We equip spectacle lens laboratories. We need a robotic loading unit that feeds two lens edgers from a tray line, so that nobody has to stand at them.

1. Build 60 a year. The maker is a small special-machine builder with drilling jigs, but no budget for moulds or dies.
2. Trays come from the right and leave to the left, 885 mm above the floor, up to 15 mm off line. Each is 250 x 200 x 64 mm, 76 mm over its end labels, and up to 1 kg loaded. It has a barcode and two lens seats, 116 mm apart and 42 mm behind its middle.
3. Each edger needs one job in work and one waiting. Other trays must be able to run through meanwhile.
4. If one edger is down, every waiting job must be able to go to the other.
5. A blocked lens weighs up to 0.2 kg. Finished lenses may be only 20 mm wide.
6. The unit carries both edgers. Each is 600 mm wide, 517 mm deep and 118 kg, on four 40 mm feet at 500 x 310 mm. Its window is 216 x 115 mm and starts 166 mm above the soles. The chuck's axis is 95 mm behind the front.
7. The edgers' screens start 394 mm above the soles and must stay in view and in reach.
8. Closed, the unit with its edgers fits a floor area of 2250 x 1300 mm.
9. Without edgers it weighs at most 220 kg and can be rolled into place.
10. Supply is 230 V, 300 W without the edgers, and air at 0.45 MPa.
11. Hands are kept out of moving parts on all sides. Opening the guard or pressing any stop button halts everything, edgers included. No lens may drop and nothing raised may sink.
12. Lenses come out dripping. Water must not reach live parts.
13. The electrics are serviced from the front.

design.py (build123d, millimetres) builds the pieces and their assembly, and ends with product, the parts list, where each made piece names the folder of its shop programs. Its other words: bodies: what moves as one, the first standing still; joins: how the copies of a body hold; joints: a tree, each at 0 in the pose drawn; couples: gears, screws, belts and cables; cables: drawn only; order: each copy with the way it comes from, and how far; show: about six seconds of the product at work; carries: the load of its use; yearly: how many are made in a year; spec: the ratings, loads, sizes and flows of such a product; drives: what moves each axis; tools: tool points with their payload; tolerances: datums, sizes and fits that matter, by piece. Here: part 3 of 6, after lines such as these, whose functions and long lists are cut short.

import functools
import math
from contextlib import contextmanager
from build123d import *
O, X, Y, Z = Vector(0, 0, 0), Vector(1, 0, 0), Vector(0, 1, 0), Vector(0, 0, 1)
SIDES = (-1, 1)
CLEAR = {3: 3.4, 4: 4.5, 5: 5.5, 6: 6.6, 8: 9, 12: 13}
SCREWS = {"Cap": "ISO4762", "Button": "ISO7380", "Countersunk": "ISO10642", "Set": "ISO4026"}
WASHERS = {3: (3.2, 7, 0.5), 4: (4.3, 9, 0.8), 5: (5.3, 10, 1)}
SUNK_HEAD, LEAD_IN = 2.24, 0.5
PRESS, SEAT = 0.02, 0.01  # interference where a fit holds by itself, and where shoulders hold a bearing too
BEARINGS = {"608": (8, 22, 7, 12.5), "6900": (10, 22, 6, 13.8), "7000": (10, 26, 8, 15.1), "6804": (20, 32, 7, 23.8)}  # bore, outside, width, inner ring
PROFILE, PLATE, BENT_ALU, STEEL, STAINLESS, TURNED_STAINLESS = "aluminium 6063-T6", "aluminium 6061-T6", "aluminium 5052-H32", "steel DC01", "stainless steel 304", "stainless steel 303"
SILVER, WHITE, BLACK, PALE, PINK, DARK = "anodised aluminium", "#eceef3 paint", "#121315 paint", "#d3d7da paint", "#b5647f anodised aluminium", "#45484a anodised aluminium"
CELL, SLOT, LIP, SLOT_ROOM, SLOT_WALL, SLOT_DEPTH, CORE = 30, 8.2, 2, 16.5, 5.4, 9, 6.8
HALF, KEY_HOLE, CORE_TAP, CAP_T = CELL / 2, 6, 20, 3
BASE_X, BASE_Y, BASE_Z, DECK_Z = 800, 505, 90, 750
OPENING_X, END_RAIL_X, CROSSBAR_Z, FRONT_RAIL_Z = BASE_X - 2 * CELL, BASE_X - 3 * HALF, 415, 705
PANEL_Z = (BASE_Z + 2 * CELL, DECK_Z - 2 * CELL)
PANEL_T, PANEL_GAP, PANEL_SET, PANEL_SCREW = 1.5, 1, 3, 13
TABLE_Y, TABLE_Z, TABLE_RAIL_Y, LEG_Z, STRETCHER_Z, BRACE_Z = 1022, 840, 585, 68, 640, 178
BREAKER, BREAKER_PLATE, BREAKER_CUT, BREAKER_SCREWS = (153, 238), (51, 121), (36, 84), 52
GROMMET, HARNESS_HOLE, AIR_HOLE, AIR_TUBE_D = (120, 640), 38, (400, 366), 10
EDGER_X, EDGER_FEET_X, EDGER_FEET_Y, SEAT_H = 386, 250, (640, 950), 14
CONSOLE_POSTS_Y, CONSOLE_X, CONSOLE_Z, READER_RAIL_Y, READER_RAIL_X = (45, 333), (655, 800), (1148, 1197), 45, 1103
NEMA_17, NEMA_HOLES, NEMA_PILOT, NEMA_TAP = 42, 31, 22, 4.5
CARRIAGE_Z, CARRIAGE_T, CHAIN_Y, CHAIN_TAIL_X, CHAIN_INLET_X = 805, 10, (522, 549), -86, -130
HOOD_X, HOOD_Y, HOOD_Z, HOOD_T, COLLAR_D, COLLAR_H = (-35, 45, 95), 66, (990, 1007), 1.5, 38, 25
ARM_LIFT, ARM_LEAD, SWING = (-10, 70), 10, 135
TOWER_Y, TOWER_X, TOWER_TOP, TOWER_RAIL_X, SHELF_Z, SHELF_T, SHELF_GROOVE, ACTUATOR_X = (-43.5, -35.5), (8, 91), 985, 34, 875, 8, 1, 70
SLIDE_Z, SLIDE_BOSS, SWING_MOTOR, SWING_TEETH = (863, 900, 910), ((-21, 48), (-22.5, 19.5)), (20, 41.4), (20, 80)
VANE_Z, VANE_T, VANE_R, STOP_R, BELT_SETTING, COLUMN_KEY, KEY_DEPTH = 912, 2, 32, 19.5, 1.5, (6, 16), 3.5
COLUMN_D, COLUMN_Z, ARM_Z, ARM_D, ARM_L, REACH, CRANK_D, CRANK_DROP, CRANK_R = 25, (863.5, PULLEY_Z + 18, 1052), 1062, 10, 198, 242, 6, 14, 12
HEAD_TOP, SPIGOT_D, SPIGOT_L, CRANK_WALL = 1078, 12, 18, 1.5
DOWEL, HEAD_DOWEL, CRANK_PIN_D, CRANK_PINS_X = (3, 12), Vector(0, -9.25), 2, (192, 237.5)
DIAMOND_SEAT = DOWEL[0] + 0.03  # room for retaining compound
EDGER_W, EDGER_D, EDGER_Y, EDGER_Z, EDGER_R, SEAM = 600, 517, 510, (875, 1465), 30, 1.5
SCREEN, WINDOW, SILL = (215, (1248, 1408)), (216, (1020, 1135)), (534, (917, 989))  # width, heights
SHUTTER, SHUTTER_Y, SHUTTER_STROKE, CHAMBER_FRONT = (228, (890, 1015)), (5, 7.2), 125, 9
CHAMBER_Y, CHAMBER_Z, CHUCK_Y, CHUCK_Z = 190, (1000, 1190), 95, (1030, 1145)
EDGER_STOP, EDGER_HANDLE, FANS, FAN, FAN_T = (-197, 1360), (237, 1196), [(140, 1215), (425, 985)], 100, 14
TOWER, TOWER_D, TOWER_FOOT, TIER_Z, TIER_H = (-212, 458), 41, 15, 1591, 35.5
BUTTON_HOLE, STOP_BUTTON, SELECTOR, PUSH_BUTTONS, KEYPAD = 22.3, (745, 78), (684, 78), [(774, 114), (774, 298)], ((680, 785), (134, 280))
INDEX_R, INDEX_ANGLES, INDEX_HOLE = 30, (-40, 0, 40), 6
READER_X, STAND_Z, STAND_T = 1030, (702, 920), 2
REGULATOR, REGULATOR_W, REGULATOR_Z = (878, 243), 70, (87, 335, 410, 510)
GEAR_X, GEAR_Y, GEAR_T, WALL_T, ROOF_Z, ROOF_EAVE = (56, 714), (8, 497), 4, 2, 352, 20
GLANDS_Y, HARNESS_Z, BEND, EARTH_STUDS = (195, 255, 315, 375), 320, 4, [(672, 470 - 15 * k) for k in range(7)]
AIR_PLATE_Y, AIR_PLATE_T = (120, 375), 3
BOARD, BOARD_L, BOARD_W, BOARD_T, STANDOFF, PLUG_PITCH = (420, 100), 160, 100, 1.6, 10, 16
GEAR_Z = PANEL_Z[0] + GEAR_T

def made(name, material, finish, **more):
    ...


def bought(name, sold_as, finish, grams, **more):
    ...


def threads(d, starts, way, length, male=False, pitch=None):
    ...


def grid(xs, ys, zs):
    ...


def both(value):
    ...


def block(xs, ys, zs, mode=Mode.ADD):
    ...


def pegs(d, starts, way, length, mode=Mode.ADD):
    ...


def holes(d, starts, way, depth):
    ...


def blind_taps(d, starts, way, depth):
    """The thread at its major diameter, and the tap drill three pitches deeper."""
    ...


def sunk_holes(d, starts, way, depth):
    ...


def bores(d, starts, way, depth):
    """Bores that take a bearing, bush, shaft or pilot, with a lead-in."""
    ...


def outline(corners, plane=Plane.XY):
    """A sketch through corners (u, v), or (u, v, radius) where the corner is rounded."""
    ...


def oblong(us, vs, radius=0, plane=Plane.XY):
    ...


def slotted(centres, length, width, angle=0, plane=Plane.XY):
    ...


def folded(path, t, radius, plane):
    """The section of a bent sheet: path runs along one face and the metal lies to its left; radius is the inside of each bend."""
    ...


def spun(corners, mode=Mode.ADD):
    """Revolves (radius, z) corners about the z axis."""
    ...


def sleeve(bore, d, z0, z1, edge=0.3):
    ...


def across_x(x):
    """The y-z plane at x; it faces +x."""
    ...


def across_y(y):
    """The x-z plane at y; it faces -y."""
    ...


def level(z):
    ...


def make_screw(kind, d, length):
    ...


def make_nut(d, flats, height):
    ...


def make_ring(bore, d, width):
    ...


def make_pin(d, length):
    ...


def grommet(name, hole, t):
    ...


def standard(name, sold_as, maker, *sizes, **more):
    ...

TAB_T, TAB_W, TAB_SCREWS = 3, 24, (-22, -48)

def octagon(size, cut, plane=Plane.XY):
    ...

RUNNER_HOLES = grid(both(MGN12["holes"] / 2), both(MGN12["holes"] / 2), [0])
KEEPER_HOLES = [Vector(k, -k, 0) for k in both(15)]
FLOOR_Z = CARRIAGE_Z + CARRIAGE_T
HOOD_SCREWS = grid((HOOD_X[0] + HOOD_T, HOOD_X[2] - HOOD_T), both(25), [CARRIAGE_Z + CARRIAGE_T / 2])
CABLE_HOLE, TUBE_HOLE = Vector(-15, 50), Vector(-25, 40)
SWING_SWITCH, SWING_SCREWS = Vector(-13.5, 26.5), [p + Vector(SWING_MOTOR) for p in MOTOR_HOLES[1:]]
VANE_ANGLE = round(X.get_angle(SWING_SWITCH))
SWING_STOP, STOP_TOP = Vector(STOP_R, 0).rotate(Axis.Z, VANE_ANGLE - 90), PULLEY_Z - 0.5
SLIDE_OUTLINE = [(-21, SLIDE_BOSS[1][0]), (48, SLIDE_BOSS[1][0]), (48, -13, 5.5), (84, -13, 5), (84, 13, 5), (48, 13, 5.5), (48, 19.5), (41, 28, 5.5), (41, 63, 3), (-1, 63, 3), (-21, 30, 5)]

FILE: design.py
@made("Lift slide", PLATE, SILVER)
def make_lift_slide():
    """Carries the column's bearings, the swing motor and the lift's nut; z = 0 is the underside of its plate.
    The motor slides in its three wide holes to tension the belt; they lie outside the pulley, where a key reaches them."""
    low, top = SLIDE_Z[0] - SLIDE_Z[1], SLIDE_Z[2] - SLIDE_Z[1]
    with BuildPart() as slide:
        extrude(outline(SLIDE_OUTLINE), top)
        extrude(oblong(*SLIDE_BOSS), low)
        holes(28, [(0, 0, top)], -Z, top)
        bores(BEARINGS["6804"][1] - SEAT, [(0, 0, low)], Z, top - low - 3)
        holes(14, [(ACTUATOR_X, 0)], Z, top)
        holes(5, [SWING_SWITCH], Z, top)
        holes(4, [(84, 0, top / 2)], -X, 8)
        holes(NEMA_PILOT + BELT_SETTING, [SWING_MOTOR], Z, top)
        holes(3 + BELT_SETTING, SWING_SCREWS, Z, top)
        holes(DOWEL[0] - PRESS, [SWING_STOP + Z * top], -Z, SLIDE_Z[2] - STOP_TOP + DOWEL[1] + 1)
        blind_taps(3, [p + Z * low for p in KEEPER_HOLES], Z, 7)
        sunk_holes(3, [(TOWER_RAIL_X + p.X, SLIDE_BOSS[1][1], low / 2 + p.Y) for p in RUNNER_HOLES], -Y, SLIDE_BOSS[1][1] - SLIDE_BOSS[1][0])
    return slide.part


def make_spacer(bore, d, length):
    with BuildPart() as spacer:
        sleeve(bore, d, 0, length)
    return spacer.part


BEARING_TOP = SLIDE_Z[2] - 3
BEARING_GAP = BEARING_TOP - SLIDE_Z[0] - 2 * BEARINGS["6804"][2]
made("Outer spacer", PLATE, "aluminium")(functools.partial(make_spacer, 27, 31.9, BEARING_GAP))
made("Vane spacer", PLATE, "aluminium")(functools.partial(make_spacer, 20.1, 23.7, VANE_Z - BEARING_TOP))


@made("Inner spacer", PLATE, "aluminium")
def make_inner_spacer():
    """Its belly centres it in the outer spacer within 0.3, so that the column's lead-in finds it."""
    end = [(10.05, 0.3), (10.35, 0), (11.85, 0), (11.85, 2), (13.2, 3.5)]
    with BuildPart() as spacer:
        spun([*end, *[(r, BEARING_GAP - z) for r, z in end[::-1]]])
    return spacer.part


def keyway(bore, height, play):
    """For the column's key, on the +x side."""
    block((0, bore / 2 + COLUMN_KEY[0] - KEY_DEPTH + 0.3), both((COLUMN_KEY[0] + play) / 2), (0, height), Mode.SUBTRACT)


@bought("Column key", "parallel key DIN 6885 B 6 x 6 x 16", "steel", 4.5, material="steel")
def make_column_key():
    width, length = COLUMN_KEY
    with BuildPart() as key:
        block((0, width), both(width / 2), (0, length))
    return key.part


@bought("Diamond pin", "hardened diamond locating pin, head 3 g6 x 6, shank 3 m6 x 6", "steel", 0.5, material="steel")
def make_diamond_pin():
    """Its upper half bears on two lands, on +x and -x, and leaves its hole room along y."""
    (d, length), land, flank, edge = DOWEL, 0.5, 1.1, 0.3
    shank, head = d / 2, (d - 0.01) / 2
    with BuildPart() as pin:
        spun([(0, 0), (shank - edge, 0), (shank, edge), (shank, length / 2), (head, length / 2), (head, length - edge), (head - edge, length), (0, length)])
        for s in SIDES:
            extrude(outline([(-d, s * land), (-d / 2, s * land), (0, s * flank), (d / 2, s * land), (d, s * land), (0, s * d)], level(length / 2)), length / 2, dir=Z, mode=Mode.SUBTRACT)
    return pin.part


@made("Swing vane", STAINLESS, "stainless steel")
def make_swing_vane():
    """Half a disc, keyed to the column: it covers the home switch on one side of the parked arm, and uncovers it on the other.
    The ends of its two notches meet the slide's stop pin just beyond the swing's range."""
    with BuildPart() as vane:
        with BuildSketch():
            Circle(VANE_R)
            Rectangle(2 * VANE_R, VANE_R, VANE_ANGLE, align=(Align.CENTER, Align.MAX), mode=Mode.SUBTRACT)
            Circle(16)
            with BuildLine():
                notch = CenterArc(O, STOP_R, VANE_ANGLE - 90 - (SWING - 2), 2 * (SWING - 2))
            SlotArc(notch, DOWEL[0] + 2, mode=Mode.SUBTRACT)
        extrude(amount=VANE_T)
        holes(20.2, [O], Z, VANE_T)
        keyway(20, VANE_T, 0.1)
    return vane.part


@made("Column washer", TURNED_STAINLESS, "stainless steel")
def make_column_washer():
    with BuildPart() as washer:
        sleeve(CLEAR[6], 23, 0, 3)
    return washer.part


HEAD_SCREWS = {(-COLUMN_D / 2, 0, COLUMN_Z[2] - 8): -X, (0, COLUMN_D / 2, COLUMN_Z[2] - 8): Y}
KEY_FLOOR, KEY_SEAT_Z = BEARINGS["6804"][0] / 2 - KEY_DEPTH, VANE_Z + COLUMN_KEY[1] / 2 - COLUMN_Z[0]


def keyseat():
    return slotted([(0, KEY_SEAT_Z)], sum(COLUMN_KEY), COLUMN_KEY[0], 90, across_x(KEY_FLOOR))


@made("Column", PLATE, SILVER)
def make_column():
    """z = 0 is its lower end. A key clocks vane and pulley to it, and a diamond pin the head."""
    shoulder, top, r = COLUMN_Z[1] - COLUMN_Z[0], COLUMN_Z[2] - COLUMN_Z[0], (BEARINGS["6804"][0] + SEAT) / 2
    with BuildPart() as column:
        spun([(0, 0), (r - LEAD_IN, 0), (r, LEAD_IN), (r, shoulder), (COLUMN_D / 2, shoulder), (COLUMN_D / 2, top - 0.5), (COLUMN_D / 2 - 0.5, top), (0, top)])
        blind_taps(6, [O], Z, 14)
        bores(SPIGOT_D, [(0, 0, top)], -Z, SPIGOT_L + 2)
        for p, out in HEAD_SCREWS.items():
            holes(4, [Vector(p) - Z * COLUMN_Z[0]], -out, 8)
        holes(DIAMOND_SEAT, [HEAD_DOWEL + Z * top], -Z, DOWEL[1] / 2 + 1)
        extrude(keyseat(), KEY_DEPTH + 1, mode=Mode.SUBTRACT)
    return column.part


@made("Arm head", PLATE, SILVER)
def make_arm_head():
    """Vacuum comes in at the top and leaves through the arm. It lifts off the column with the hand, and the hood after it; the diamond pin sets it back at its taught angle."""
    top, arm, r = HEAD_TOP - COLUMN_Z[2], ARM_Z - COLUMN_Z[2], (SPIGOT_D - PRESS) / 2
    with BuildPart() as head:
        spun([(0, -SPIGOT_L), (r - LEAD_IN, -SPIGOT_L), (r, LEAD_IN - SPIGOT_L), (r, 0), (COLUMN_D / 2, 0), (COLUMN_D / 2, top - 1), (COLUMN_D / 2 - 1, top), (0, top)])
        blind_taps(5, [(0, 0, top)], -Z, 5)
        holes(4, [(0, 0, top)], -Z, top - arm)
        holes(DOWEL[0] + SEAT, [HEAD_DOWEL], Z, DOWEL[1] / 2 + 1)
        holes(ARM_D + 0.05, [(COLUMN_D / 2, 0, arm)], -X, COLUMN_D / 2 - ARM_ROOT + 0.5)
    return head.part


def pitch_radius(teeth):
    return teeth / math.pi  # GT2: 2 mm a tooth


def make_timing_pulley(teeth, bore, hub, d, keyed):
    r = pitch_radius(teeth) - 0.25
    with BuildPart() as pulley:
        with BuildSketch():
            Circle(r)
            with PolarLocations(r - 0.15, teeth):
                Circle(0.6, mode=Mode.SUBTRACT)
        extrude(amount=10)
        pegs(2 * r + 3.5, [O, (0, 0, 8.5)], Z, 1.5)
        pegs(hub, [(0, 0, 10)], Z, 8)
        holes(bore + PRESS, [O], Z, 18)
        holes(d, [(0, 0, 14)], -X, hub / 2)
        if keyed:
            keyway(bore, 18, PRESS)
    return pulley.part


for name, teeth, bore, hub, d, grams, keyed in (("Motor pulley", SWING_TEETH[0], 5, 15, 3, 7, False), ("Column pulley", SWING_TEETH[1], 20, 32, 4, 60, True)):
    bought(name, f"timing pulley GT2, {teeth} teeth, bore {bore}" + " with keyway" * keyed, "aluminium", grams, material="aluminium", threads=threads(d, [(-bore / 2, 0, 14)], -X, (hub - bore) / 2))(
        functools.partial(make_timing_pulley, teeth, bore, hub, d, keyed))


@bought("Swing belt", "timing belt GT2 200 x 6", "black rubber", 2, material="rubber CR")
def make_swing_belt():
    (small, large), gap = (pitch_radius(teeth) - 0.25 for teeth in SWING_TEETH), math.hypot(*SWING_MOTOR)
    cos = (large - small) / gap
    sin = math.sqrt(1 - cos * cos)
    with BuildPart() as belt:
        for off, mode in ((0.8, Mode.ADD), (0, Mode.SUBTRACT)):
            a, b = large + off, small + off
            with BuildSketch():
                with BuildLine():
                    ThreePointArc((a * cos, a * sin), (-a, 0), (a * cos, -a * sin))
                    ThreePointArc((gap + b * cos, b * sin), (gap + b, 0), (gap + b * cos, -b * sin))
                    for s in SIDES:
                        Line((a * cos, s * a * sin), (gap + b * cos, s * b * sin))
                make_face()
            extrude(amount=6, mode=mode)
    return belt.part


@made("Hood shell", BENT_ALU, WHITE)
def make_hood_shell():
    """The outer end and both sides of an arm's housing."""
    (x0, step_x, x1), (low, high), t = HOOD_X, HOOD_Z, HOOD_T
    with BuildPart() as shell:
        extrude(folded([(x1 - t, HOOD_Y), (x0, HOOD_Y), (x0, -HOOD_Y), (x1 - t, -HOOD_Y)], t, t, level(FLOOR_Z)), high - t - FLOOR_Z)
        block((x0, x0 + t), both(40), (CARRIAGE_Z - 2, FLOOR_Z))
        extrude(outline([(step_x - 5, high), (step_x - 5, high - t), (step_x - t, high - t, t), (step_x - t, low - t, 2 * t), (x1 - t, low - t, t), (x1 - t, low - 8), (x1, low - 8), (x1, high)], Plane.XZ), HOOD_Y, both=True, mode=Mode.SUBTRACT)
        holes(CLEAR[3], HOOD_SCREWS[:2], -X, t)
    return shell.part


COLLAR_SCREWS = grid([0], both(15.75), [0])


@made("Hood roof", BENT_ALU, WHITE)
def make_hood_roof():
    (x0, step_x, x1), (low, high), t = HOOD_X, HOOD_Z, HOOD_T
    with BuildPart() as roof:
        extrude(folded([(x1, CARRIAGE_Z - 2), (x1, low), (step_x, low), (step_x, high), (x0, high)], t, t, Plane.XZ), HOOD_Y, both=True)
        holes(COLUMN_D + 1.5, [(0, 0, high)], -Z, t)
        extrude(slotted([(0, 0)], 2 * COLLAR_SCREWS[1].Y + CLEAR[3], CLEAR[3], 90, level(high)), -t, mode=Mode.SUBTRACT)
        holes(7, [(TUBE_HOLE.X, y, high) for y in both(TUBE_HOLE.Y)], -Z, t)
        holes(CLEAR[3], HOOD_SCREWS[2:], X, t)
    return roof.part


@made("Collar", PLATE, SILVER)
def make_collar():
    r = COLUMN_D / 2 + 0.5
    with BuildPart() as collar:
        spun([(r + 0.3, 0), (COLLAR_D / 2, 0), (COLLAR_D / 2, COLLAR_H - 1), (COLLAR_D / 2 - 1, COLLAR_H), (15.5, COLLAR_H), (15.5, COLLAR_H - 4), (r, COLLAR_H - 4), (r, 0.3)])
        blind_taps(3, COLLAR_SCREWS, Z, 8)
    return collar.part


bought("Column wiper", "steel-backed wiper seal 25 x 31 x 4", "black rubber", 2, material="rubber NBR")(functools.partial(make_ring, COLUMN_D - 0.7, 31.3, 4))
grommet("Tube grommet", 7, HOOD_T)
# The arm tube is drawn quarter hard, 515 MPa, and the crank eighth hard, 380 MPa, which the material's name leaves out
ARM_ROOT, CRANK_X, CRANK_PIN_HOLE = -6.5, (ARM_L - 12, REACH - 2.5), CRANK_PIN_D + 0.05
CRANK_SLANT = (CRANK_DROP - 2 * CRANK_R * (1 - math.cos(math.pi / 4))) * math.sqrt(2)
CRANK_FEEDS = (16, CRANK_SLANT, CRANK_X[1] - CRANK_X[0] - 16 - (2 * CRANK_R + CRANK_SLANT) / math.sqrt(2))


@made("Arm tube", STAINLESS, "stainless steel")
def make_arm_tube():
    """A spring pin in its vacuum hole clocks it to the head; a pin through one wall clocks the crank to it, and another the holder to the crank."""
    with BuildPart() as tube:
        pegs(ARM_D, [O], Z, ARM_L - ARM_ROOT)
        holes(CRANK_D, [O], Z, ARM_L - ARM_ROOT)
        holes(4, [(0, 0, -ARM_ROOT)], Y, ARM_D / 2)
        holes(CRANK_PIN_HOLE, [(0, 0, CRANK_PINS_X[0] - ARM_ROOT)], -Y, ARM_D / 2)
        holes(CRANK_D + 0.05, [(0, 0, ARM_L - ARM_ROOT)], -Z, 13)
    return tube.part


@made("Crank tube", STAINLESS, "stainless steel")
def make_crank_tube():
    knee = CRANK_FEEDS[0] + CRANK_R * math.tan(math.pi / 8)
    with BuildPart() as crank:
        with BuildLine(Plane.XZ):
            FilletPolyline((0, 0), (knee, 0), (knee + CRANK_DROP, -CRANK_DROP), (CRANK_X[1] - CRANK_X[0], -CRANK_DROP), radius=CRANK_R)
        with BuildSketch(Plane.YZ):
            Circle(CRANK_D / 2)
            Circle(CRANK_D / 2 - CRANK_WALL, mode=Mode.SUBTRACT)
        sweep()
        for x, z, way in zip(CRANK_PINS_X, (0, -CRANK_DROP), (-Z, Z)):
            holes(CRANK_PIN_HOLE, [(x - CRANK_X[0], 0, z)], way, CRANK_D)
    return crank.part


@made("Cup holder", TURNED_STAINLESS, "stainless steel")
def make_cup_holder():
    """z = 0 is the crank's axis; the M5 port takes the suction cup."""
    with BuildPart() as holder:
        spun([(0, -11), (6.5, -11), (7, -10.5), (7, 6), (6, 7), (0, 7)])
        holes(5, [(0, 0, -11)], Z, 5)
        holes(4.2, [(0, 0, -11)], Z, 12)
        holes(CRANK_D + 0.05, [(-7, 0, 0)], X, 9.5)
        holes(CRANK_PIN_HOLE, [(CRANK_PINS_X[1] - REACH, 0, 0)], Z, 7)
    return holder.part


bought("Vacuum pin", "stainless spring pin ISO 8752 4 x 6", "stainless steel", 0.4, material=STAINLESS)(functools.partial(make_ring, 2.4, 4.04, 6))


@bought("Suction cup", "bellows suction cup 18, M5 stem", "black rubber", 5, material="rubber NBR", threads=threads(5, [O], Z, 4, male=True))
def make_suction_cup():
    with BuildPart() as cup:
        spun([(1.2, 4), (2.5, 4), (2.5, 0), (6, 0), (6, -3), (10.5, -6), (7.5, -9), (10.5, -12), (6.5, -15), (9, -18), (8, -18), (5, -15), (8.5, -12), (5.5, -9), (8.5, -6), (1.2, -3.5)])
    return cup.part


@bought("Rotary elbow", "rotary push-in elbow M5 for 4 mm tube", "black plastic", 14, material="PBT", threads=threads(5, [O], -Z, 4, male=True))
def make_rotary_elbow():
    with BuildPart() as elbow:
        spun([(0, -4), (2.5, -4), (2.5, 0), (8, 0), (8, 4), (6, 5), (6, 29), (4, 31), (0, 31)])
        pegs(10.5, [(0, 0, 23)], -X, 21)
        holes(2.5, [(0, 0, -4)], Z, 28)
        holes(4, [(-21, 0, 23)], X, 22)
    return elbow.part


# ---------------------------------------------------------------- Edgers and signal tower, which are bought whole
EDGER = "industrial lens edger SE-9090, 230 V 2.5 kVA, with shutter actuator"
TOWER_SCREWS_XY = [Vector(k, k) for k in both(22)]
TOWER_TAPS = [p + Vector(*TOWER, EDGER_Z[1]) for p in TOWER_SCREWS_XY]


def edger_form(inset):
    with BuildPart() as form:
        extrude(oblong(both(EDGER_W / 2 - inset), (inset, EDGER_D - inset), EDGER_R - inset, level(EDGER_Z[0])), EDGER_Z[1] - EDGER_Z[0] - inset)
        fillet(form.faces().sort_by(Axis.Z)[-1].edges(), EDGER_R - inset - 0.5)
    return form.part

def make_edger_case(tower):
    x, (z0, z1), gap = EDGER_W / 2 - EDGER_R - SEAM, EDGER_Z, lambda at: (at - SEAM / 2, at + SEAM / 2)
    with BuildPart() as seams:
        for s in SIDES:
            block(gap(s * x), (0, EDGER_D), EDGER_Z)
            block(both(EDGER_W), gap(EDGER_D / 2 + s * (EDGER_D / 2 - EDGER_R - SEAM)), EDGER_Z)
        block(both(EDGER_W), (0, EDGER_D), gap(z1 - EDGER_R - SEAM))
        block(both(x), (0, EDGER_R), gap(SILL[1][1] + SEAM / 2))
        add(edger_form(SEAM), mode=Mode.SUBTRACT)
    with BuildPart() as case:
        add(edger_form(0))
        add(seams.part, mode=Mode.SUBTRACT)
        for width, zs in (SCREEN, SILL):
            block(both(width / 2), (0, 4), zs, Mode.SUBTRACT)
        block(both(WINDOW[0] / 2), (0, CHAMBER_FRONT), WINDOW[1], Mode.SUBTRACT)
        block(both(SHUTTER[0] / 2 + 0.1), SHUTTER_Y, (SHUTTER[1][0], SHUTTER[1][1] + SHUTTER_STROKE), Mode.SUBTRACT)
        block(both(WINDOW[0] / 2 + 12), (CHAMBER_FRONT, CHAMBER_Y + 2), (CHAMBER_Z[0] - 2, CHAMBER_Z[1] + 2), Mode.SUBTRACT)
        pegs(9, grid([2 - x], [-1], (z0 + 150, z1 - 87)), Z, 52)
        pegs(20, grid(both(EDGER_FEET_X), [y - EDGER_Y for y in EDGER_FEET_Y], [z0]), -Z, 11)
        pegs(40, grid(both(EDGER_FEET_X), [y - EDGER_Y for y in EDGER_FEET_Y], [TABLE_Z + SEAT_H]), Z, 10)
        for s in SIDES:
            pegs(9, grid([s * EDGER_W / 2], (EDGER_R + 14, EDGER_D - EDGER_R - 14), (z0 + 18, (z0 + z1) / 2, z1 - EDGER_R - 16)), s * X, 1.5)
        block((-EDGER_W / 2, 8 - EDGER_W / 2), (135, 151), (1399, 1413), Mode.SUBTRACT)
        holes(10, [(-EDGER_W / 2, 110, 1406)], X, 8)
        if tower:
            holes(4, TOWER_TAPS, -Z, 10)
    return case.part


bought("Left edger", EDGER, WHITE, 110000, material="steel", threads=threads(4, TOWER_TAPS, -Z, 10))(functools.partial(make_edger_case, True))
bought("Right edger", EDGER, WHITE, 110000, material="steel")(functools.partial(make_edger_case, False))


def make_inlay(width, zs, depths, room=0):
    with BuildPart() as inlay:
        block(both(width / 2 - room), depths, (zs[0] + room, zs[1] - room))
    return inlay.part


bought("Edger screen", EDGER, "#17181a plastic", 200, material="glass")(functools.partial(make_inlay, *SCREEN, (0.5, 3), SEAM))
bought("Edger screen pad", EDGER, "black rubber", 40, material="rubber EPDM")(functools.partial(make_inlay, *SCREEN, (3, 4)))
bought("Edger shutter", EDGER, "stainless steel", 450, material=STAINLESS)(functools.partial(make_inlay, *SHUTTER, (SHUTTER_Y[0] + 0.1, SHUTTER_Y[1] - 0.1)))


@bought("Edger sill", EDGER, "#2c2e30 plastic", 120, material="ABS")
def make_edger_sill():
    """The dark band under the door, with a screw head at each end."""
    width, zs = SILL
    with BuildPart() as sill:
        block(both(width / 2), (1, 4), zs)
        pegs(7, grid(both(width / 2 - 13), [1], [sum(zs) / 2]), -Y, 1)
    return sill.part


@bought("Edger chamber", EDGER, "#303236 paint", 6000, material="steel")
def make_edger_chamber():
    """The wet chamber, with the lower chuck shaft, the raised upper one and the wheels behind them."""
    x, (z0, z1) = WINDOW[0] / 2 + 10, CHAMBER_Z
    with BuildPart() as chamber:
        block(both(x + 2), (CHAMBER_FRONT, CHAMBER_Y + 2), (z0 - 2, z1 + 2))
        block(both(x), (CHAMBER_FRONT, CHAMBER_Y), CHAMBER_Z, Mode.SUBTRACT)
        for z, end, way in ((z0, CHUCK_Z[0], Z), (z1, CHUCK_Z[1], -Z)):
            pegs(40, [(0, CHUCK_Y, z)], way, 14)
            pegs(18, [(0, CHUCK_Y, z)], way, abs(end - z))
        pegs(16, grid(both(78), [155], [z0]), Z, 90)
        pegs(60, grid(both(78), [155], [z0 + 25]), Z, 55)
    return chamber.part


def make_stop_ring(d):
    return make_ring(22, d, 1)


@bought("Edger stop button", EDGER, "#d8241c plastic", 20, material="PA6")
def make_edger_stop_button():
    with BuildPart() as button:
        spun([(0, 0), (11, 0), (11, 14), (16, 16), (16, 22), (12, 25), (0, 26)])
    return button.part


bought("Edger stop ring", EDGER, "#f0a818 plastic", 2, material="ABS")(functools.partial(make_stop_ring, 52))


@bought("Edger handle", EDGER, "black plastic", 50, material="PA6")
def make_edger_handle():
    with BuildPart() as handle:
        extrude(slotted([(0, 0)], 132, 28, 90), 8)
        extrude(slotted([(0, 8)], 90, 16, 90, level(8)), 5)
        holes(12, [(0, -48, 8)], -Z, 3)
    return handle.part


@bought("Edger fan", EDGER, "black plastic", 150, material="PA6")
def make_edger_fan():
    with BuildPart() as fan:
        extrude(oblong(both(FAN / 2), both(FAN / 2), 5), FAN_T)
        with BuildSketch(level(FAN_T)):
            for r in (45, 36, 27, 18):
                Circle(r)
                Circle(r - 6, mode=Mode.SUBTRACT)
            with PolarLocations(0, 2, 45, 180):
                Rectangle(FAN, 3, mode=Mode.SUBTRACT)
        extrude(amount=-8, mode=Mode.SUBTRACT)
    return fan.part


SIGNAL_TOWER = "LED signal tower 40, three tiers, 24 V 3 W"
TIERS = {"Green tier": "#1f9e55", "Yellow tier": "#e2d83a", "Red tier": "#d8202c"}


@bought("Tower body", SIGNAL_TOWER, "#dfe2e8 plastic", 170, material="ABS")
def make_tower_body():
    top = TIER_Z - EDGER_Z[1]
    with BuildPart() as body:
        extrude(oblong(both(29), both(29), 6), TOWER_FOOT)
        pegs(TOWER_D, [O], Z, top)
        holes(CLEAR[4], TOWER_SCREWS_XY, Z, TOWER_FOOT)
        holes(8, [p + Z * TOWER_FOOT for p in TOWER_SCREWS_XY], -Z, 5)
    return body.part


def make_tier(height, edge):
    with BuildPart() as tier:
        spun([(0, 0), (TOWER_D / 2, 0), (TOWER_D / 2, height - edge), (TOWER_D / 2 - edge, height), (0, height)])
    return tier.part


for name, colour in TIERS.items():
    bought(name, SIGNAL_TOWER, f"{colour} plastic", 35, material="PC")(functools.partial(make_tier, TIER_H, 0.4))
bought("Tower cap", SIGNAL_TOWER, "#dfe2e8 plastic", 8, material="ABS")(functools.partial(make_tier, 10, 2))

# ---------------------------------------------------------------- Operator box
CONSOLE_Y = (CONSOLE_POSTS_Y[0] - HALF - PANEL_T, CONSOLE_POSTS_Y[1] + HALF + PANEL_T)
CONSOLE_SCREWS_Z, KEYPAD_TAIL = (CONSOLE_Z[0] + 10, CONSOLE_Z[0] + 30), (sum(KEYPAD[0]) / 2, KEYPAD[1][1] - 14)
INDEX_PLUGS = [Vector(SELECTOR) + (Y * INDEX_R).rotate(Axis.Z, angle) for angle in INDEX_ANGLES]


@made("Operator box", STEEL, PALE)
def make_operator_box():
    (x0, x1), (y0, y1), (low, top), t = CONSOLE_X, CONSOLE_Y, CONSOLE_Z, PANEL_T
    with BuildPart() as box:
        extrude(folded([(y1, low), (y1, top), (y0, top), (y0, low)], t, t, across_x(x0 + 2 * t)), x1 - x0 - 4 * t, dir=X)
        extrude(folded([(x1, low), (x1, top), (x0, top), (x0, low)], t, t, across_y(y0 + 2 * t)), y1 - y0 - 4 * t, dir=Y)
        holes(BUTTON_HOLE, [(*p, top) for p in (STOP_BUTTON, SELECTOR, *PUSH_BUTTONS)], -Z, t)
        holes(INDEX_HOLE, [p + Z * top for p in INDEX_PLUGS], -Z, t)
        extrude(slotted([KEYPAD_TAIL], 24, 8, plane=level(top)), -t, mode=Mode.SUBTRACT)
        holes(CLEAR[5], grid([END_RAIL_X], [y0], CONSOLE_SCREWS_Z), Y, y1 - y0)
    return box.part


@bought("Index plug", "ribbed push-in plug 8 for a 6 mm hole", "black plastic", 0.2, material="LDPE")
def make_index_plug():
    """Marks a position of the selector."""
    with BuildPart() as part:
        spun([(0, -4), (INDEX_HOLE / 2 - 0.5, -4), (INDEX_HOLE / 2 + 0.04, -3), (INDEX_HOLE / 2 + 0.04, 0), (4, 0), (4, 0.5), (2.5, 1.5), (0, 1.5)])
    return part.part


@bought("Keypad", "self-adhesive membrane keypad 105 x 146, 24 keys in a matrix of 4 x 6, ten-way tail, 5 V", "#aab8d6 plastic", 25, material="PET")
def make_keypad():
    (x0, x1), (y0, y1) = KEYPAD
    with BuildPart() as pad:
        extrude(oblong(*KEYPAD, 4), 1)
        with BuildSketch(level(1)):
            with Locations(((x0 + x1) / 2, (y0 + y1) / 2)), GridLocations(24, 23, 4, 6):
                RectangleRounded(17, 16, 3)
        extrude(amount=0.6)
        block([KEYPAD_TAIL[0] + k for k in both(7)], [KEYPAD_TAIL[1] + k for k in both(2)], (-8, 0))
    return pad.part


def make_button(head, knob=False):
    """A 22 mm control: head is its outline above the panel, and the contacts hang below."""
    with BuildPart() as button:
        spun([(0, -42), (10, -42), (10, -14), (11, -14), (11, 0), *head])
        if knob:
            extrude(slotted([(0, 0)], 26, 8, 90, level(head[-1][1])), 15)
    return button.part


BUTTONS = {"Stop button": ("emergency stop button 22, two break contacts 24 V 3 A", "#d8202c plastic", [(14, 0), (14, 8), (12, 8), (12, 11), (17, 14), (17, 21), (13, 23), (0, 23)], False),
           "Selector": ("selector switch 22, three positions, two make contacts 24 V 3 A", "black plastic", [(18, 0), (18, 6), (15, 12), (0, 12)], True),
           "Push button": ("push button 22, 24 V 3 A", "black plastic", [(13, 0), (13, 3), (9, 4), (9, 6), (0, 7)], False)}
for name, (sold_as, finish, head, knob) in BUTTONS.items():
    bought(name, sold_as, finish, 26, material="PA6", threads=threads(22, [O], -Z, 14, male=True, pitch=1))(functools.partial(make_button, head, knob))
bought("Stop ring", "yellow backing ring 54 for a 22 mm stop button", "#e8d22a plastic", 2, material="ABS")(functools.partial(make_stop_ring, 54))
bought("Button nut", "ring nut M22 x 1", "black plastic", 2, material="PA6", threads=threads(22, [O], Z, 6, pitch=1))(functools.partial(make_nut, 22, 26, 6))


@bought("Guard switch", "inductive safety switch M8 x 1, 24 V 30 mA, 1 mm on aluminium", "stainless steel", 10, material="steel", threads=threads(8, [O], -Z, 28, male=True, pitch=1))
def make_guard_switch():
    with BuildPart() as switch:
        spun([(0, 0), (4, 0), (4, -28), (3, -28), (3, -33), (0, -33)])
    return switch.part


# ---------------------------------------------------------------- Barcode reader
READER_SCREWS, READER_LEAD, STAND_LEAD_Z = grid(both(6.5), (-22, -8), [0]), Vector(0, -20), DECK_Z + 12
READER_BLOCK, BLOCK_SCREWS, STAND_SEATS = (20, 25, 30), grid([0], [0], (-23, -8)), grid(both(6), [0], [DECK_Z - HALF])
SCANNER = "hand barcode scanner, RS-232, 5 V 0.3 A, with stand inserts"
SCANNER_SECTIONS = [(28, 23, 0, 62, 28), (12, 23, 0, 72, 38), (-18, 24, 4, 68, 42), (-48, 20, 22, 56, 42), (-74, 3, 44, 44, 40), (-97, -24, 54, 41, 38), (-116, -50, 56, 42, 38), (-125, -64, 56, 26, 22)]  # y, z, lean, width, height


@made("Reader stand", STAINLESS, "stainless steel")
def make_reader_stand():
    """A channel whose back lies on the reader rail at y = 0."""
    (low, top), t = STAND_Z, STAND_T
    with BuildPart() as part:
        extrude(folded([(HALF, -24), (HALF, 0), (-HALF, 0), (-HALF, -24)], t, t, level(low)), top - low - t)
        holes(CLEAR[5], STAND_SEATS + [p + Z * top for p in BLOCK_SCREWS], -Y, t)
        holes(8, [(0, 0, STAND_LEAD_Z)], -Y, t)
    return part.part


@made("Reader block", PLATE, SILVER)
def make_reader_block():
    """In the top of the stand; the reader sits on z = 0."""
    (width, depth, height), t = READER_BLOCK, STAND_T
    with BuildPart() as part:
        block(both(width / 2), (-t - depth, -t), (-height, 0))
        holes(CLEAR[3], READER_SCREWS, -Z, height)
        holes(6, [READER_LEAD], -Z, height)
        blind_taps(5, [p - Y * t for p in BLOCK_SCREWS], -Y, 9.5)
    return part.part


grommet("Stand grommet", 8, STAND_T)


@bought("Reader", SCANNER, "#e9ebea plastic", 150, material="ABS", threads=threads(3, READER_SCREWS, Z, 7))
def make_reader():
    with BuildPart() as reader:
        for y, z, lean, width, height in SCANNER_SECTIONS:
            with BuildSketch(Plane((0, y, z), X, Y.rotate(Axis.X, lean))):
                RectangleRounded(width, height, 0.42 * height)
        loft()
        extrude(oblong(both(11), (-26, -4), 3), 10)
        holes(3, READER_SCREWS, Z, 7)
        extrude(slotted([(0, -10)], 44, 28, 90, level(42)), 10, mode=Mode.SUBTRACT)
        extrude(slotted([(0, 23)], 50, 16, plane=across_y(28)), 2, mode=Mode.SUBTRACT)
    return reader.part


@bought("Reader lens", SCANNER, "#2a2224 plastic", 4, material="PC")
def make_reader_lens():
    with BuildPart() as lens:
        extrude(slotted([(0, -10)], 44, 28, 90, level(42)), 4)
        fillet(lens.faces().sort_by(Axis.Z)[-1].edges(), 2)
    return lens.part


# ---------------------------------------------------------------- Air inlet
PORT_Z, GAUGE_Z, NECK_D = AIR_HOLE[1], 376, 42
REGULATOR_SEATS = grid([END_RAIL_X + HALF], [REGULATOR[1] + k for k in both(38)], [CROSSBAR_Z + HALF])


@bought("Regulator", "mist separator regulator with gauge, 0.85 MPa, 10 mm push-in ports", "#c9cbd0 paint", 1300, material="aluminium", threads=threads(NECK_D, [(0, 0, REGULATOR_Z[2])], Z, 16, male=True, pitch=1.5))
def make_regulator():
    drain, low, top, knob = REGULATOR_Z
    r = REGULATOR_W / 2
    with BuildPart() as unit:
        extrude(octagon(REGULATOR_W, 6, level(low)), top - low)
        chamfer(unit.faces().sort_by(Axis.Z)[-1].edges(), 4)
        spun([(0, drain), (15, drain), (15, drain + 20), (r - 2, drain + 20, 9), (r - 2, low), (0, low)])
        pegs(NECK_D, [(0, 0, top)], Z, 22)
        pegs(NECK_D - 4, [(0, 0, top)], Z, knob - top - 10)
        pegs(16, [(r, 0, GAUGE_Z)], X, 22)
        pegs(42, [(r + 22, 0, GAUGE_Z)], X, 28)
        holes(36, [(r + 50, 0, GAUGE_Z)], -X, 2)
        for s in SIDES:
            holes(24, [(0, s * r, PORT_Z)], -s * Y, 5)
        holes(AIR_TUBE_D, [(0, -r, PORT_Z)], Y, 2 * r)
    return unit.part


@bought("Regulator knob", "splined push-on knob 54 with a grip ring, for the regulator", "#c9cbd0 plastic", 45, material="PA6")
def make_regulator_knob():
    (_, _, top, knob), r = REGULATOR_Z, (NECK_D - 4 - 0.08) / 2
    with BuildPart() as part:
        spun([(r + 0.2, top + 24), (27, top + 24), (27, knob, 3), (0, knob), (0, knob - 10), (r, knob - 10), (r, knob - 13), (r + 0.2, knob - 14)])
    return part.part


bought("Regulator nut", "panel nut M42 x 1.5", "#c9cbd0 plastic", 9, material="PA6", threads=threads(NECK_D, [O], Z, 10, pitch=1.5))(functools.partial(make_nut, NECK_D, 52, 10))


@made("Regulator bracket", "mild steel S235", "zinc steel")
def make_regulator_bracket():
    """x is measured from the crossbar's face and z from the regulator's shoulder."""
    reach, t = REGULATOR[0] - END_RAIL_X - HALF, TAB_T
    with BuildPart() as part:
        extrude(folded([(0, 35), (0, 0), (reach + 32, 0)], t, 3, Plane.XZ), 50, both=True)
        extrude(outline([(-1, -51), (20, -51), (reach - 30, -32), (reach + 32, -32, 16), (reach + 32, 32, 16), (reach - 30, 32), (20, 51), (-1, 51)]), 40, mode=Mode.INTERSECT)
        holes(NECK_D + 0.5, [(reach, 0)], Z, t)
        holes(CLEAR[6], [p - Vector(p.X, REGULATOR[1], REGULATOR_Z[2]) for p in REGULATOR_SEATS], X, t)
    return part.part


# ---------------------------------------------------------------- Electrics and pneumatics
# name: what it is sold as, finish, grams, (length, width, height), terminals, places on the plate
GEAR = {
    "Mains filter": ("mains filter 250 V 6 A", "zinc steel", 190, (64, 50, 32), 4, [(610, 430)]),
    "Terminal block": ("terminal block, 12 ways, 400 V 20 A", "#8e9296 plastic", 110, (110, 30, 30), 12, [(620, 350), (620, 300)]),
    "Contactor": ("four-pole safety contactor 20 A with mirror contact, coil 24 V 3 W", "#3b3e42 plastic", 240, (54, 58, 58), 7, [(420, 192), (330, 192)]),
    "Safety relay": ("modular two-channel safety relay 24 V 5 W, with monitored reset, feedback loop and two machine stop ports", "#e6c619 plastic", 420, (112, 100, 85), 12, [(610, 215)]),
    "Power supply": ("power supply 230 V to 24 V 10 A, 240 W", "aluminium", 760, (215, 115, 30), 6, [(420, 410)]),
    "Servo driver": ("servo driver 230 V 200 W, 5 A peak, RS-485, home input", "#2b2d30 plastic", 800, (150, 40, 130), 5, [(165, 440), (165, 380)]),
    "Stepper driver": ("three-axis stepper positioning driver 24 V 2.2 A, RS-485, home inputs and brake outputs", "black paint", 480, (143, 97, 48), 12, [(160, 290), (160, 175), (345, 280)]),
    "Belt driver": ("brushless speed driver 24 V 3 A, RS-485", "black paint", 100, (72, 55, 27), 4, [(490, 290)])}
# The same for the air plate, outside the bay; places are (y, z)
AIR_GEAR = {
    "Air manifold": ("air manifold with pressure switch 24 V 25 mA, 0.7 MPa", "aluminium", 120, (70, 30, 30), 4, [(300, CROSSBAR_Z + HALF)]),
    "Ejector": ("vacuum ejector with supply and release valves, water trap and vacuum switch, 24 V 2 W, 0.45 MPa", "#d5d7da plastic", 95, (80, 16, 56), 3, [(195, CROSSBAR_Z + k) for k in both(HALF)])}
UNITS = {**GEAR, **AIR_GEAR}
EAR, EAR_T, STRIP_H = 12, 3, 8
BOARD_HOLES = grid((5 - BOARD_L / 2, 0, BOARD_L / 2 - 5), both(BOARD_W / 2 - 5), [0])
PLUGS_X = [s * (13.5 + k * PLUG_PITCH) for s in SIDES for k in range(4)[::s]]
PLUGS = {**{name: (x, 5 - BOARD_W / 2) for name, x in zip(("tray 1", "tray 2", "tray 3", "tray 4", "entry", "pressure", "relay", "selector"), PLUGS_X)},
         **{name: (x, BOARD_W / 2 - 5) for name, x in zip(("bus", "left edger", "right edger", "reader", "keypad", "tower", "start"), [*PLUGS_X[:4], sum(PLUGS_X[4:6]) / 2, *PLUGS_X[6:]])},
         "left ejector": (BOARD_L / 2 - 5, 28), "right ejector": (BOARD_L / 2 - 5, -28), "supply": (5 - BOARD_L / 2, -28)}


def ears(name):
    return grid(both(UNITS[name][3][0] / 2 + EAR / 2), [0], [0])


def terminals(name):
    (length, _, height), count = UNITS[name][3:5]
    return [Vector(length * ((k + 0.5) / count - 0.5), 0, height + STRIP_H) for k in range(count)]


def make_gear(name):
    """A unit with two mounting ears, and its terminals or ports in a row on top."""
    length, width, height = UNITS[name][3]
    with BuildPart() as unit:
        extrude(oblong(both(length / 2), both(width / 2), 1.5), height)
        extrude(oblong(both(length / 2 + EAR), both(min(width / 2 - 2, 14)), 2), EAR_T)
        block(both(length / 2), both(6), (height, height + STRIP_H))
        holes(CLEAR[4], ears(name), Z, EAR_T)
        holes(6, terminals(name), -Z, 1)
        if width > 90:
            extrude(slotted([(12 * k, y) for k in range(-1, 2) for y in both(width / 4 + 3)], width / 4, 4, 90, level(height)), -2, mode=Mode.SUBTRACT)
    return unit.part


for name, (sold_as, finish, grams, *_) in UNITS.items():
    bought(name, sold_as, finish, grams)(functools.partial(make_gear, name))
GEAR_SEATS = grid((GEAR_X[0] + 30, GEAR_X[1] - 30), (HALF, BASE_Y - HALF), [PANEL_Z[0]])
GEAR_SCREWS = [p + Vector(at) for name, entry in GEAR.items() for at in entry[5] for p in ears(name)]
BAY, BAY_HALF, WALL_H = Vector(sum(GEAR_X) / 2, sum(GEAR_Y) / 2), Vector(GEAR_X[1] - GEAR_X[0], GEAR_Y[1] - GEAR_Y[0]) / 2, ROOF_Z - GEAR_Z
WALL_FEET, WALL_TOPS = grid([11], (-200, 0, 200), [0]), grid([-9], both(125), [0])
WALL_SCREWS, ROOF_SCREWS = ([BAY + (p - X * BAY_HALF.X) * s for s in SIDES for p in row] for row in (WALL_FEET, WALL_TOPS))
BREAKER_Y, BRACKET_SCREWS = PANEL_SET + 2, grid([BREAKER[0] + k for k in both(26)], [CELL + 6], [0])
AIR_SEATS = [Vector(OPENING_X, y, CROSSBAR_Z + k) for y, k in ((AIR_PLATE_Y[0] + 10, -HALF), (AIR_PLATE_Y[1] - 10, HALF))]
AIR_SCREWS = [p + Vector(at) for name, entry in AIR_GEAR.items() for at in entry[5] for p in ears(name)]


@made("Electrics plate", "galvanised steel DX51D", "zinc steel")
def make_electrics_plate():
    with BuildPart() as plate:
        extrude(oblong(GEAR_X, GEAR_Y, 4), GEAR_T)
        holes(CLEAR[6], [(p.X, p.Y) for p in GEAR_SEATS], Z, GEAR_T)
        holes(4, GEAR_SCREWS + EARTH_STUDS + WALL_SCREWS + BRACKET_SCREWS, Z, GEAR_T)
        holes(3, [p + Vector(BOARD) for p in BOARD_HOLES], Z, GEAR_T)
    return plate.part


def make_bay_wall(glands):
    """Shuts an end of the bay; the base's panels shut its front and back."""
    with BuildPart() as wall:
        extrude(folded([(-16, WALL_H - WALL_T), (0, WALL_H - WALL_T), (0, 0), (18, 0)], WALL_T, WALL_T, Plane.XZ), BAY_HALF.Y, both=True)
        holes(CLEAR[4], WALL_FEET, Z, WALL_T)
        holes(4, [p + Z * WALL_H for p in WALL_TOPS], -Z, WALL_T)
        if glands:
            holes(HARNESS_HOLE, [(0, y - BAY.Y, HARNESS_Z - GEAR_Z) for y in glands], X, WALL_T)
    return wall.part


for name, glands in (("Gland wall", GLANDS_Y), ("Bay wall", ())):
    made(name, "galvanised steel DX51D", "zinc steel")(functools.partial(make_bay_wall, glands))
grommet("Wall grommet", HARNESS_HOLE, WALL_T)


@made("Bay roof", STAINLESS, "stainless steel")
def make_bay_roof():
    """Its rims lead what drips from the wet lenses to the eaves, which shed it outside the walls, where its screws are too."""
    (x0, x1), (y0, y1), t, rim = (GEAR_X[0] - ROOF_EAVE, GEAR_X[1] + ROOF_EAVE), (GEAR_Y[0] - 1, GEAR_Y[1] + 1), PANEL_T, 12
    with BuildPart() as roof:
        extrude(folded([(y0, rim), (y0, 0), (y1, 0), (y1, rim)], t, t, across_x(x0 + 2 * t)), x1 - x0 - 4 * t, dir=X)
        extrude(folded([(x1, t - rim), (x1, t), (x0, t), (x0, t - rim)], t, t, across_y(y0 + 2 * t)), y1 - y0 - 4 * t, dir=Y)
        holes(CLEAR[4], ROOF_SCREWS, Z, t)
    return roof.part


@made("Breaker bracket", "galvanised steel DX51D", "zinc steel")
def make_breaker_bracket():
    x, z = BREAKER
    with BuildPart() as part:
        extrude(folded([(BREAKER_Y, z + 62), (BREAKER_Y, GEAR_Z), (CELL + HALF, GEAR_Z)], TAB_T, TAB_T, across_x(x)), 35, both=True)
        block([x + k for k in both(BREAKER_CUT[0] / 2)], (BREAKER_Y, BREAKER_Y + TAB_T), [z + k for k in both(BREAKER_CUT[1] / 2)], Mode.SUBTRACT)
        holes(4, grid([x], [BREAKER_Y], [z + k for k in both(BREAKER_SCREWS)]), Y, TAB_T)
        holes(CLEAR[4], [p + Z * GEAR_Z for p in BRACKET_SCREWS], Z, TAB_T)
    return part.part


@made("Air plate", "galvanised steel DX51D", "zinc steel")
def make_air_plate():
    """On the entry end's crossbar, it keeps the ejectors and the water that they draw out of the bay; y along x, and z along y."""
    with BuildPart() as plate:
        extrude(oblong(AIR_PLATE_Y, [CROSSBAR_Z + k for k in both(CELL)], 3), AIR_PLATE_T)
        holes(CLEAR[5], [(p.Y, p.Z) for p in AIR_SEATS], Z, AIR_PLATE_T)
        holes(4, AIR_SCREWS, Z, AIR_PLATE_T)
    return plate.part


@made("Controller board", "FR4", "green")
def make_controller_board():
    with BuildPart() as board:
        extrude(oblong(both(BOARD_L / 2), both(BOARD_W / 2), 2), BOARD_T)
        holes(3.2, BOARD_HOLES, Z, BOARD_T)
    return board.part


@bought("Standoff", "hexagon standoff M3 x 10, male and female", "brass", 2, material="brass", threads=threads(3, [O], -Z, 5, male=True) + threads(3, [(0, 0, STANDOFF)], -Z, 7))
def make_standoff():
    with BuildPart() as standoff:
        with BuildSketch():
            RegularPolygon(2.75, 6, major_radius=False)
        extrude(amount=STANDOFF)
        pegs(3, [O], -Z, 5)
        holes(3, [(0, 0, STANDOFF)], -Z, 7)
    return standoff.part


bought("Toothed washer", "toothed lock washer DIN 6797 A4.3", "zinc steel", 0.2, material="steel")(functools.partial(make_ring, 4.3, 8, 0.5))
bought("Earth tag", "ring terminal M4 for 2.5 mm2", "tinned copper", 0.5, material="copper")(functools.partial(make_ring, 4.3, 10, 1))
bought("Toothed washer M5", "toothed lock washer DIN 6797 A5.3", "zinc steel", 0.3, material="steel")(functools.partial(make_ring, 5.3, 10, 0.5))
bought("Earth tag M5", "ring terminal M5 for 2.5 mm2", "tinned copper", 0.5, material="copper")(functools.partial(make_ring, 5.3, 10, 1))


def make_stud(d, length):
    with BuildPart() as stud:
        spun([(0, 0), (d / 2, 0), (d / 2, length - 0.5), (d / 2 - 0.5, length), (0, length)])
    return stud.part


BREAKER_SOLD_AS, BREAKER_DEPTH = "two-pole earth-leakage circuit breaker 230 V 6 A, with flush plate", 64
BREAKER_HOLES, LEVER_PIN = grid([0], both(BREAKER_SCREWS), [0]), (-17, -20, -2)


@bought("Breaker", BREAKER_SOLD_AS, "#eef0f2 plastic", 190, material="PA6")
def make_breaker():
    with BuildPart() as breaker:
        extrude(oblong(*[both(size / 2) for size in BREAKER_PLATE], 2), 3)
        block(both(BREAKER_CUT[0] / 2 - 0.5), both(BREAKER_CUT[1] / 2 - 0.5), (-BREAKER_DEPTH, 0))
        block(both(15), (-36, 28), (-6, 3), Mode.SUBTRACT)
        block(both(14), (-4, 27), (-6, 1))
        holes(CLEAR[4], BREAKER_HOLES, Z, 3)
        holes(3, [LEVER_PIN], X, 34)
    return breaker.part


@bought("Breaker lever", BREAKER_SOLD_AS, "black plastic", 6, material="PA6")
def make_breaker_lever():
    with BuildPart() as lever:
        extrude(outline([(-35, -6), (-6, -6), (-6, 2), (-24, 2), (-28, 7), (-33, 7), (-35, 2)], Plane.YZ), 14.95, both=True)
        pegs(3, [LEVER_PIN], X, 34)
    return lever.part


@bought("Mains inlet", "panel plug M16, live, neutral and earth, 250 V 16 A", "black plastic", 12, material="PA6", threads=threads(16, [O], -Z, 12, male=True, pitch=1.5))
def make_mains_inlet():
    with BuildPart() as inlet:
        spun([(0, -20), (6, -20), (6, -12), (8, -12), (8, 0), (12, 0), (12, 16), (9, 16), (9, 4), (0, 4)])
        with Locations((0, 0, 4)), PolarLocations(4.5, 3):
            Cylinder(1, 9, align=(Align.CENTER, Align.CENTER, Align.MIN))
    return inlet.part


bought("Inlet nut", "lock nut M16 x 1.5", "black plastic", 1.5, material="PA6", threads=threads(16, [O], Z, 6, pitch=1.5))(functools.partial(make_nut, 16, 22, 6))
grommet("Harness grommet", HARNESS_HOLE, PANEL_T)
grommet("Air grommet", AIR_TUBE_D + 3, PANEL_T)


# ---------------------------------------------------------------- Where each copy goes, in the order of assembly
PLACES, BODIES, JOINS, STEPS, JOINTS, COUPLES, DRIVES = {}, {"frame": []}, [], [[]], [], [], []
STATIONS = [Location()]


@contextmanager
def station(place):
    """What is put inside is measured from this place."""
    STATIONS.append(STATIONS[-1] * place)
    yield
    STATIONS.pop()


def point(p):
    return [round(v, 3) for v in (STATIONS[-1] * Pos(p)).position]


def heading(way):
    return [round(b - a, 3) for a, b in zip(point(O), point(way))]


def stand(origin, z=Z, x=None):
    return Plane(Vector(origin), x_dir=x or (Y if abs(z.X) > 0.9 else X), z_dir=z).location


def about(side):
    """The same piece serves the left by a half turn."""
    return Rot(0, 0, 0 if side > 0 else 180)


def copy(name, place, body="frame"):
    PLACES.setdefault(name, []).append(STATIONS[-1] * place)
    BODIES.setdefault(body, []).append(f"{name}-{len(PLACES[name])}")
    return BODIES[body][-1]


def step(names, come, travel=0, **more):
    """come: the way it comes from, or several straight moves from its place outward."""
    way = {"path": [heading(move) for move in come]} if isinstance(come, list) else {"from": heading(come), "travel": travel}
    STEPS[-1].append({"put": names, **(way if STEPS[-1] else {}), **more})
    return names


def put(name, place, come=Z, travel=60, body="frame", **more):
    return step([copy(name, place, body)], come, travel, **more)[0]


def put_all(name, places, come=Z, travel=60, body="frame", **more):
    return step([copy(name, place, body) for place in places], come, travel, **more)


@contextmanager
def bench(name, come=Z, travel=100):
    """What is put inside is built aside, then brought in as one."""
    STEPS.append([])
    yield
    steps = STEPS.pop()
    STEPS[-1].append({"group": name, "steps": steps})
    step(["@" + name], come, travel)


def join(first, others, how):
    JOINS.extend([first, other, how] for other in ([others] if isinstance(others, str) else others))


def screws(kind, d, length, seats, out, body="frame", **more):
    """Short button screws stretch too little to keep their preload beside two grinding machines, and are bought with a locking patch, of nylon so that it spares the acrylic.
    Of the others, those on a motor, a shaft or a moving link are set with thread locker."""
    lock = " with nylon thread lock patch DIN 267-28" if kind == "Button" and length <= 3 * d else ""
    name = standard(f"{kind} screw M{d}x{length}", f"{SCREWS[kind]} M{d}x{length}{lock}", make_screw, kind, d, length)
    return put_all(name, [stand(p, out) for p in seats], out, length + 2, body, **more)


def washers(d, seats, out, body="frame"):
    return put_all(standard(f"Washer M{d}", f"ISO7089 M{d}", make_ring, *WASHERS[d]), [stand(p, out) for p in seats], out, 10, body)


def dowels(d, length, starts, way, come, body="frame"):
    return put_all(standard(f"Dowel {d}x{length}", f"ISO2338 {d}x{length}", make_pin, d, length), [stand(p, way) for p in starts], come, length + 2, body)


def bearing(size, place, inner_body, outer_body, come, travel):
    bore, d, width, split = BEARINGS[size]
    inner = standard(f"Bearing {size} inner", f"BEARING {size}", make_ring, bore, split, width)
    outer = standard(f"Bearing {size} outer", f"BEARING {size}", make_ring, split + 0.1, d, width)
    return step([copy(inner, place, inner_body), copy(outer, place, outer_body)], come, travel)


def joint(name, kind, on, moves, at, axis, span=None, **more):
    JOINTS.append({"name": name, "type": kind, "on": on, "moves": moves, "at": point(at), "axis": heading(axis), **({"range": list(span)} if span else {}), **more})
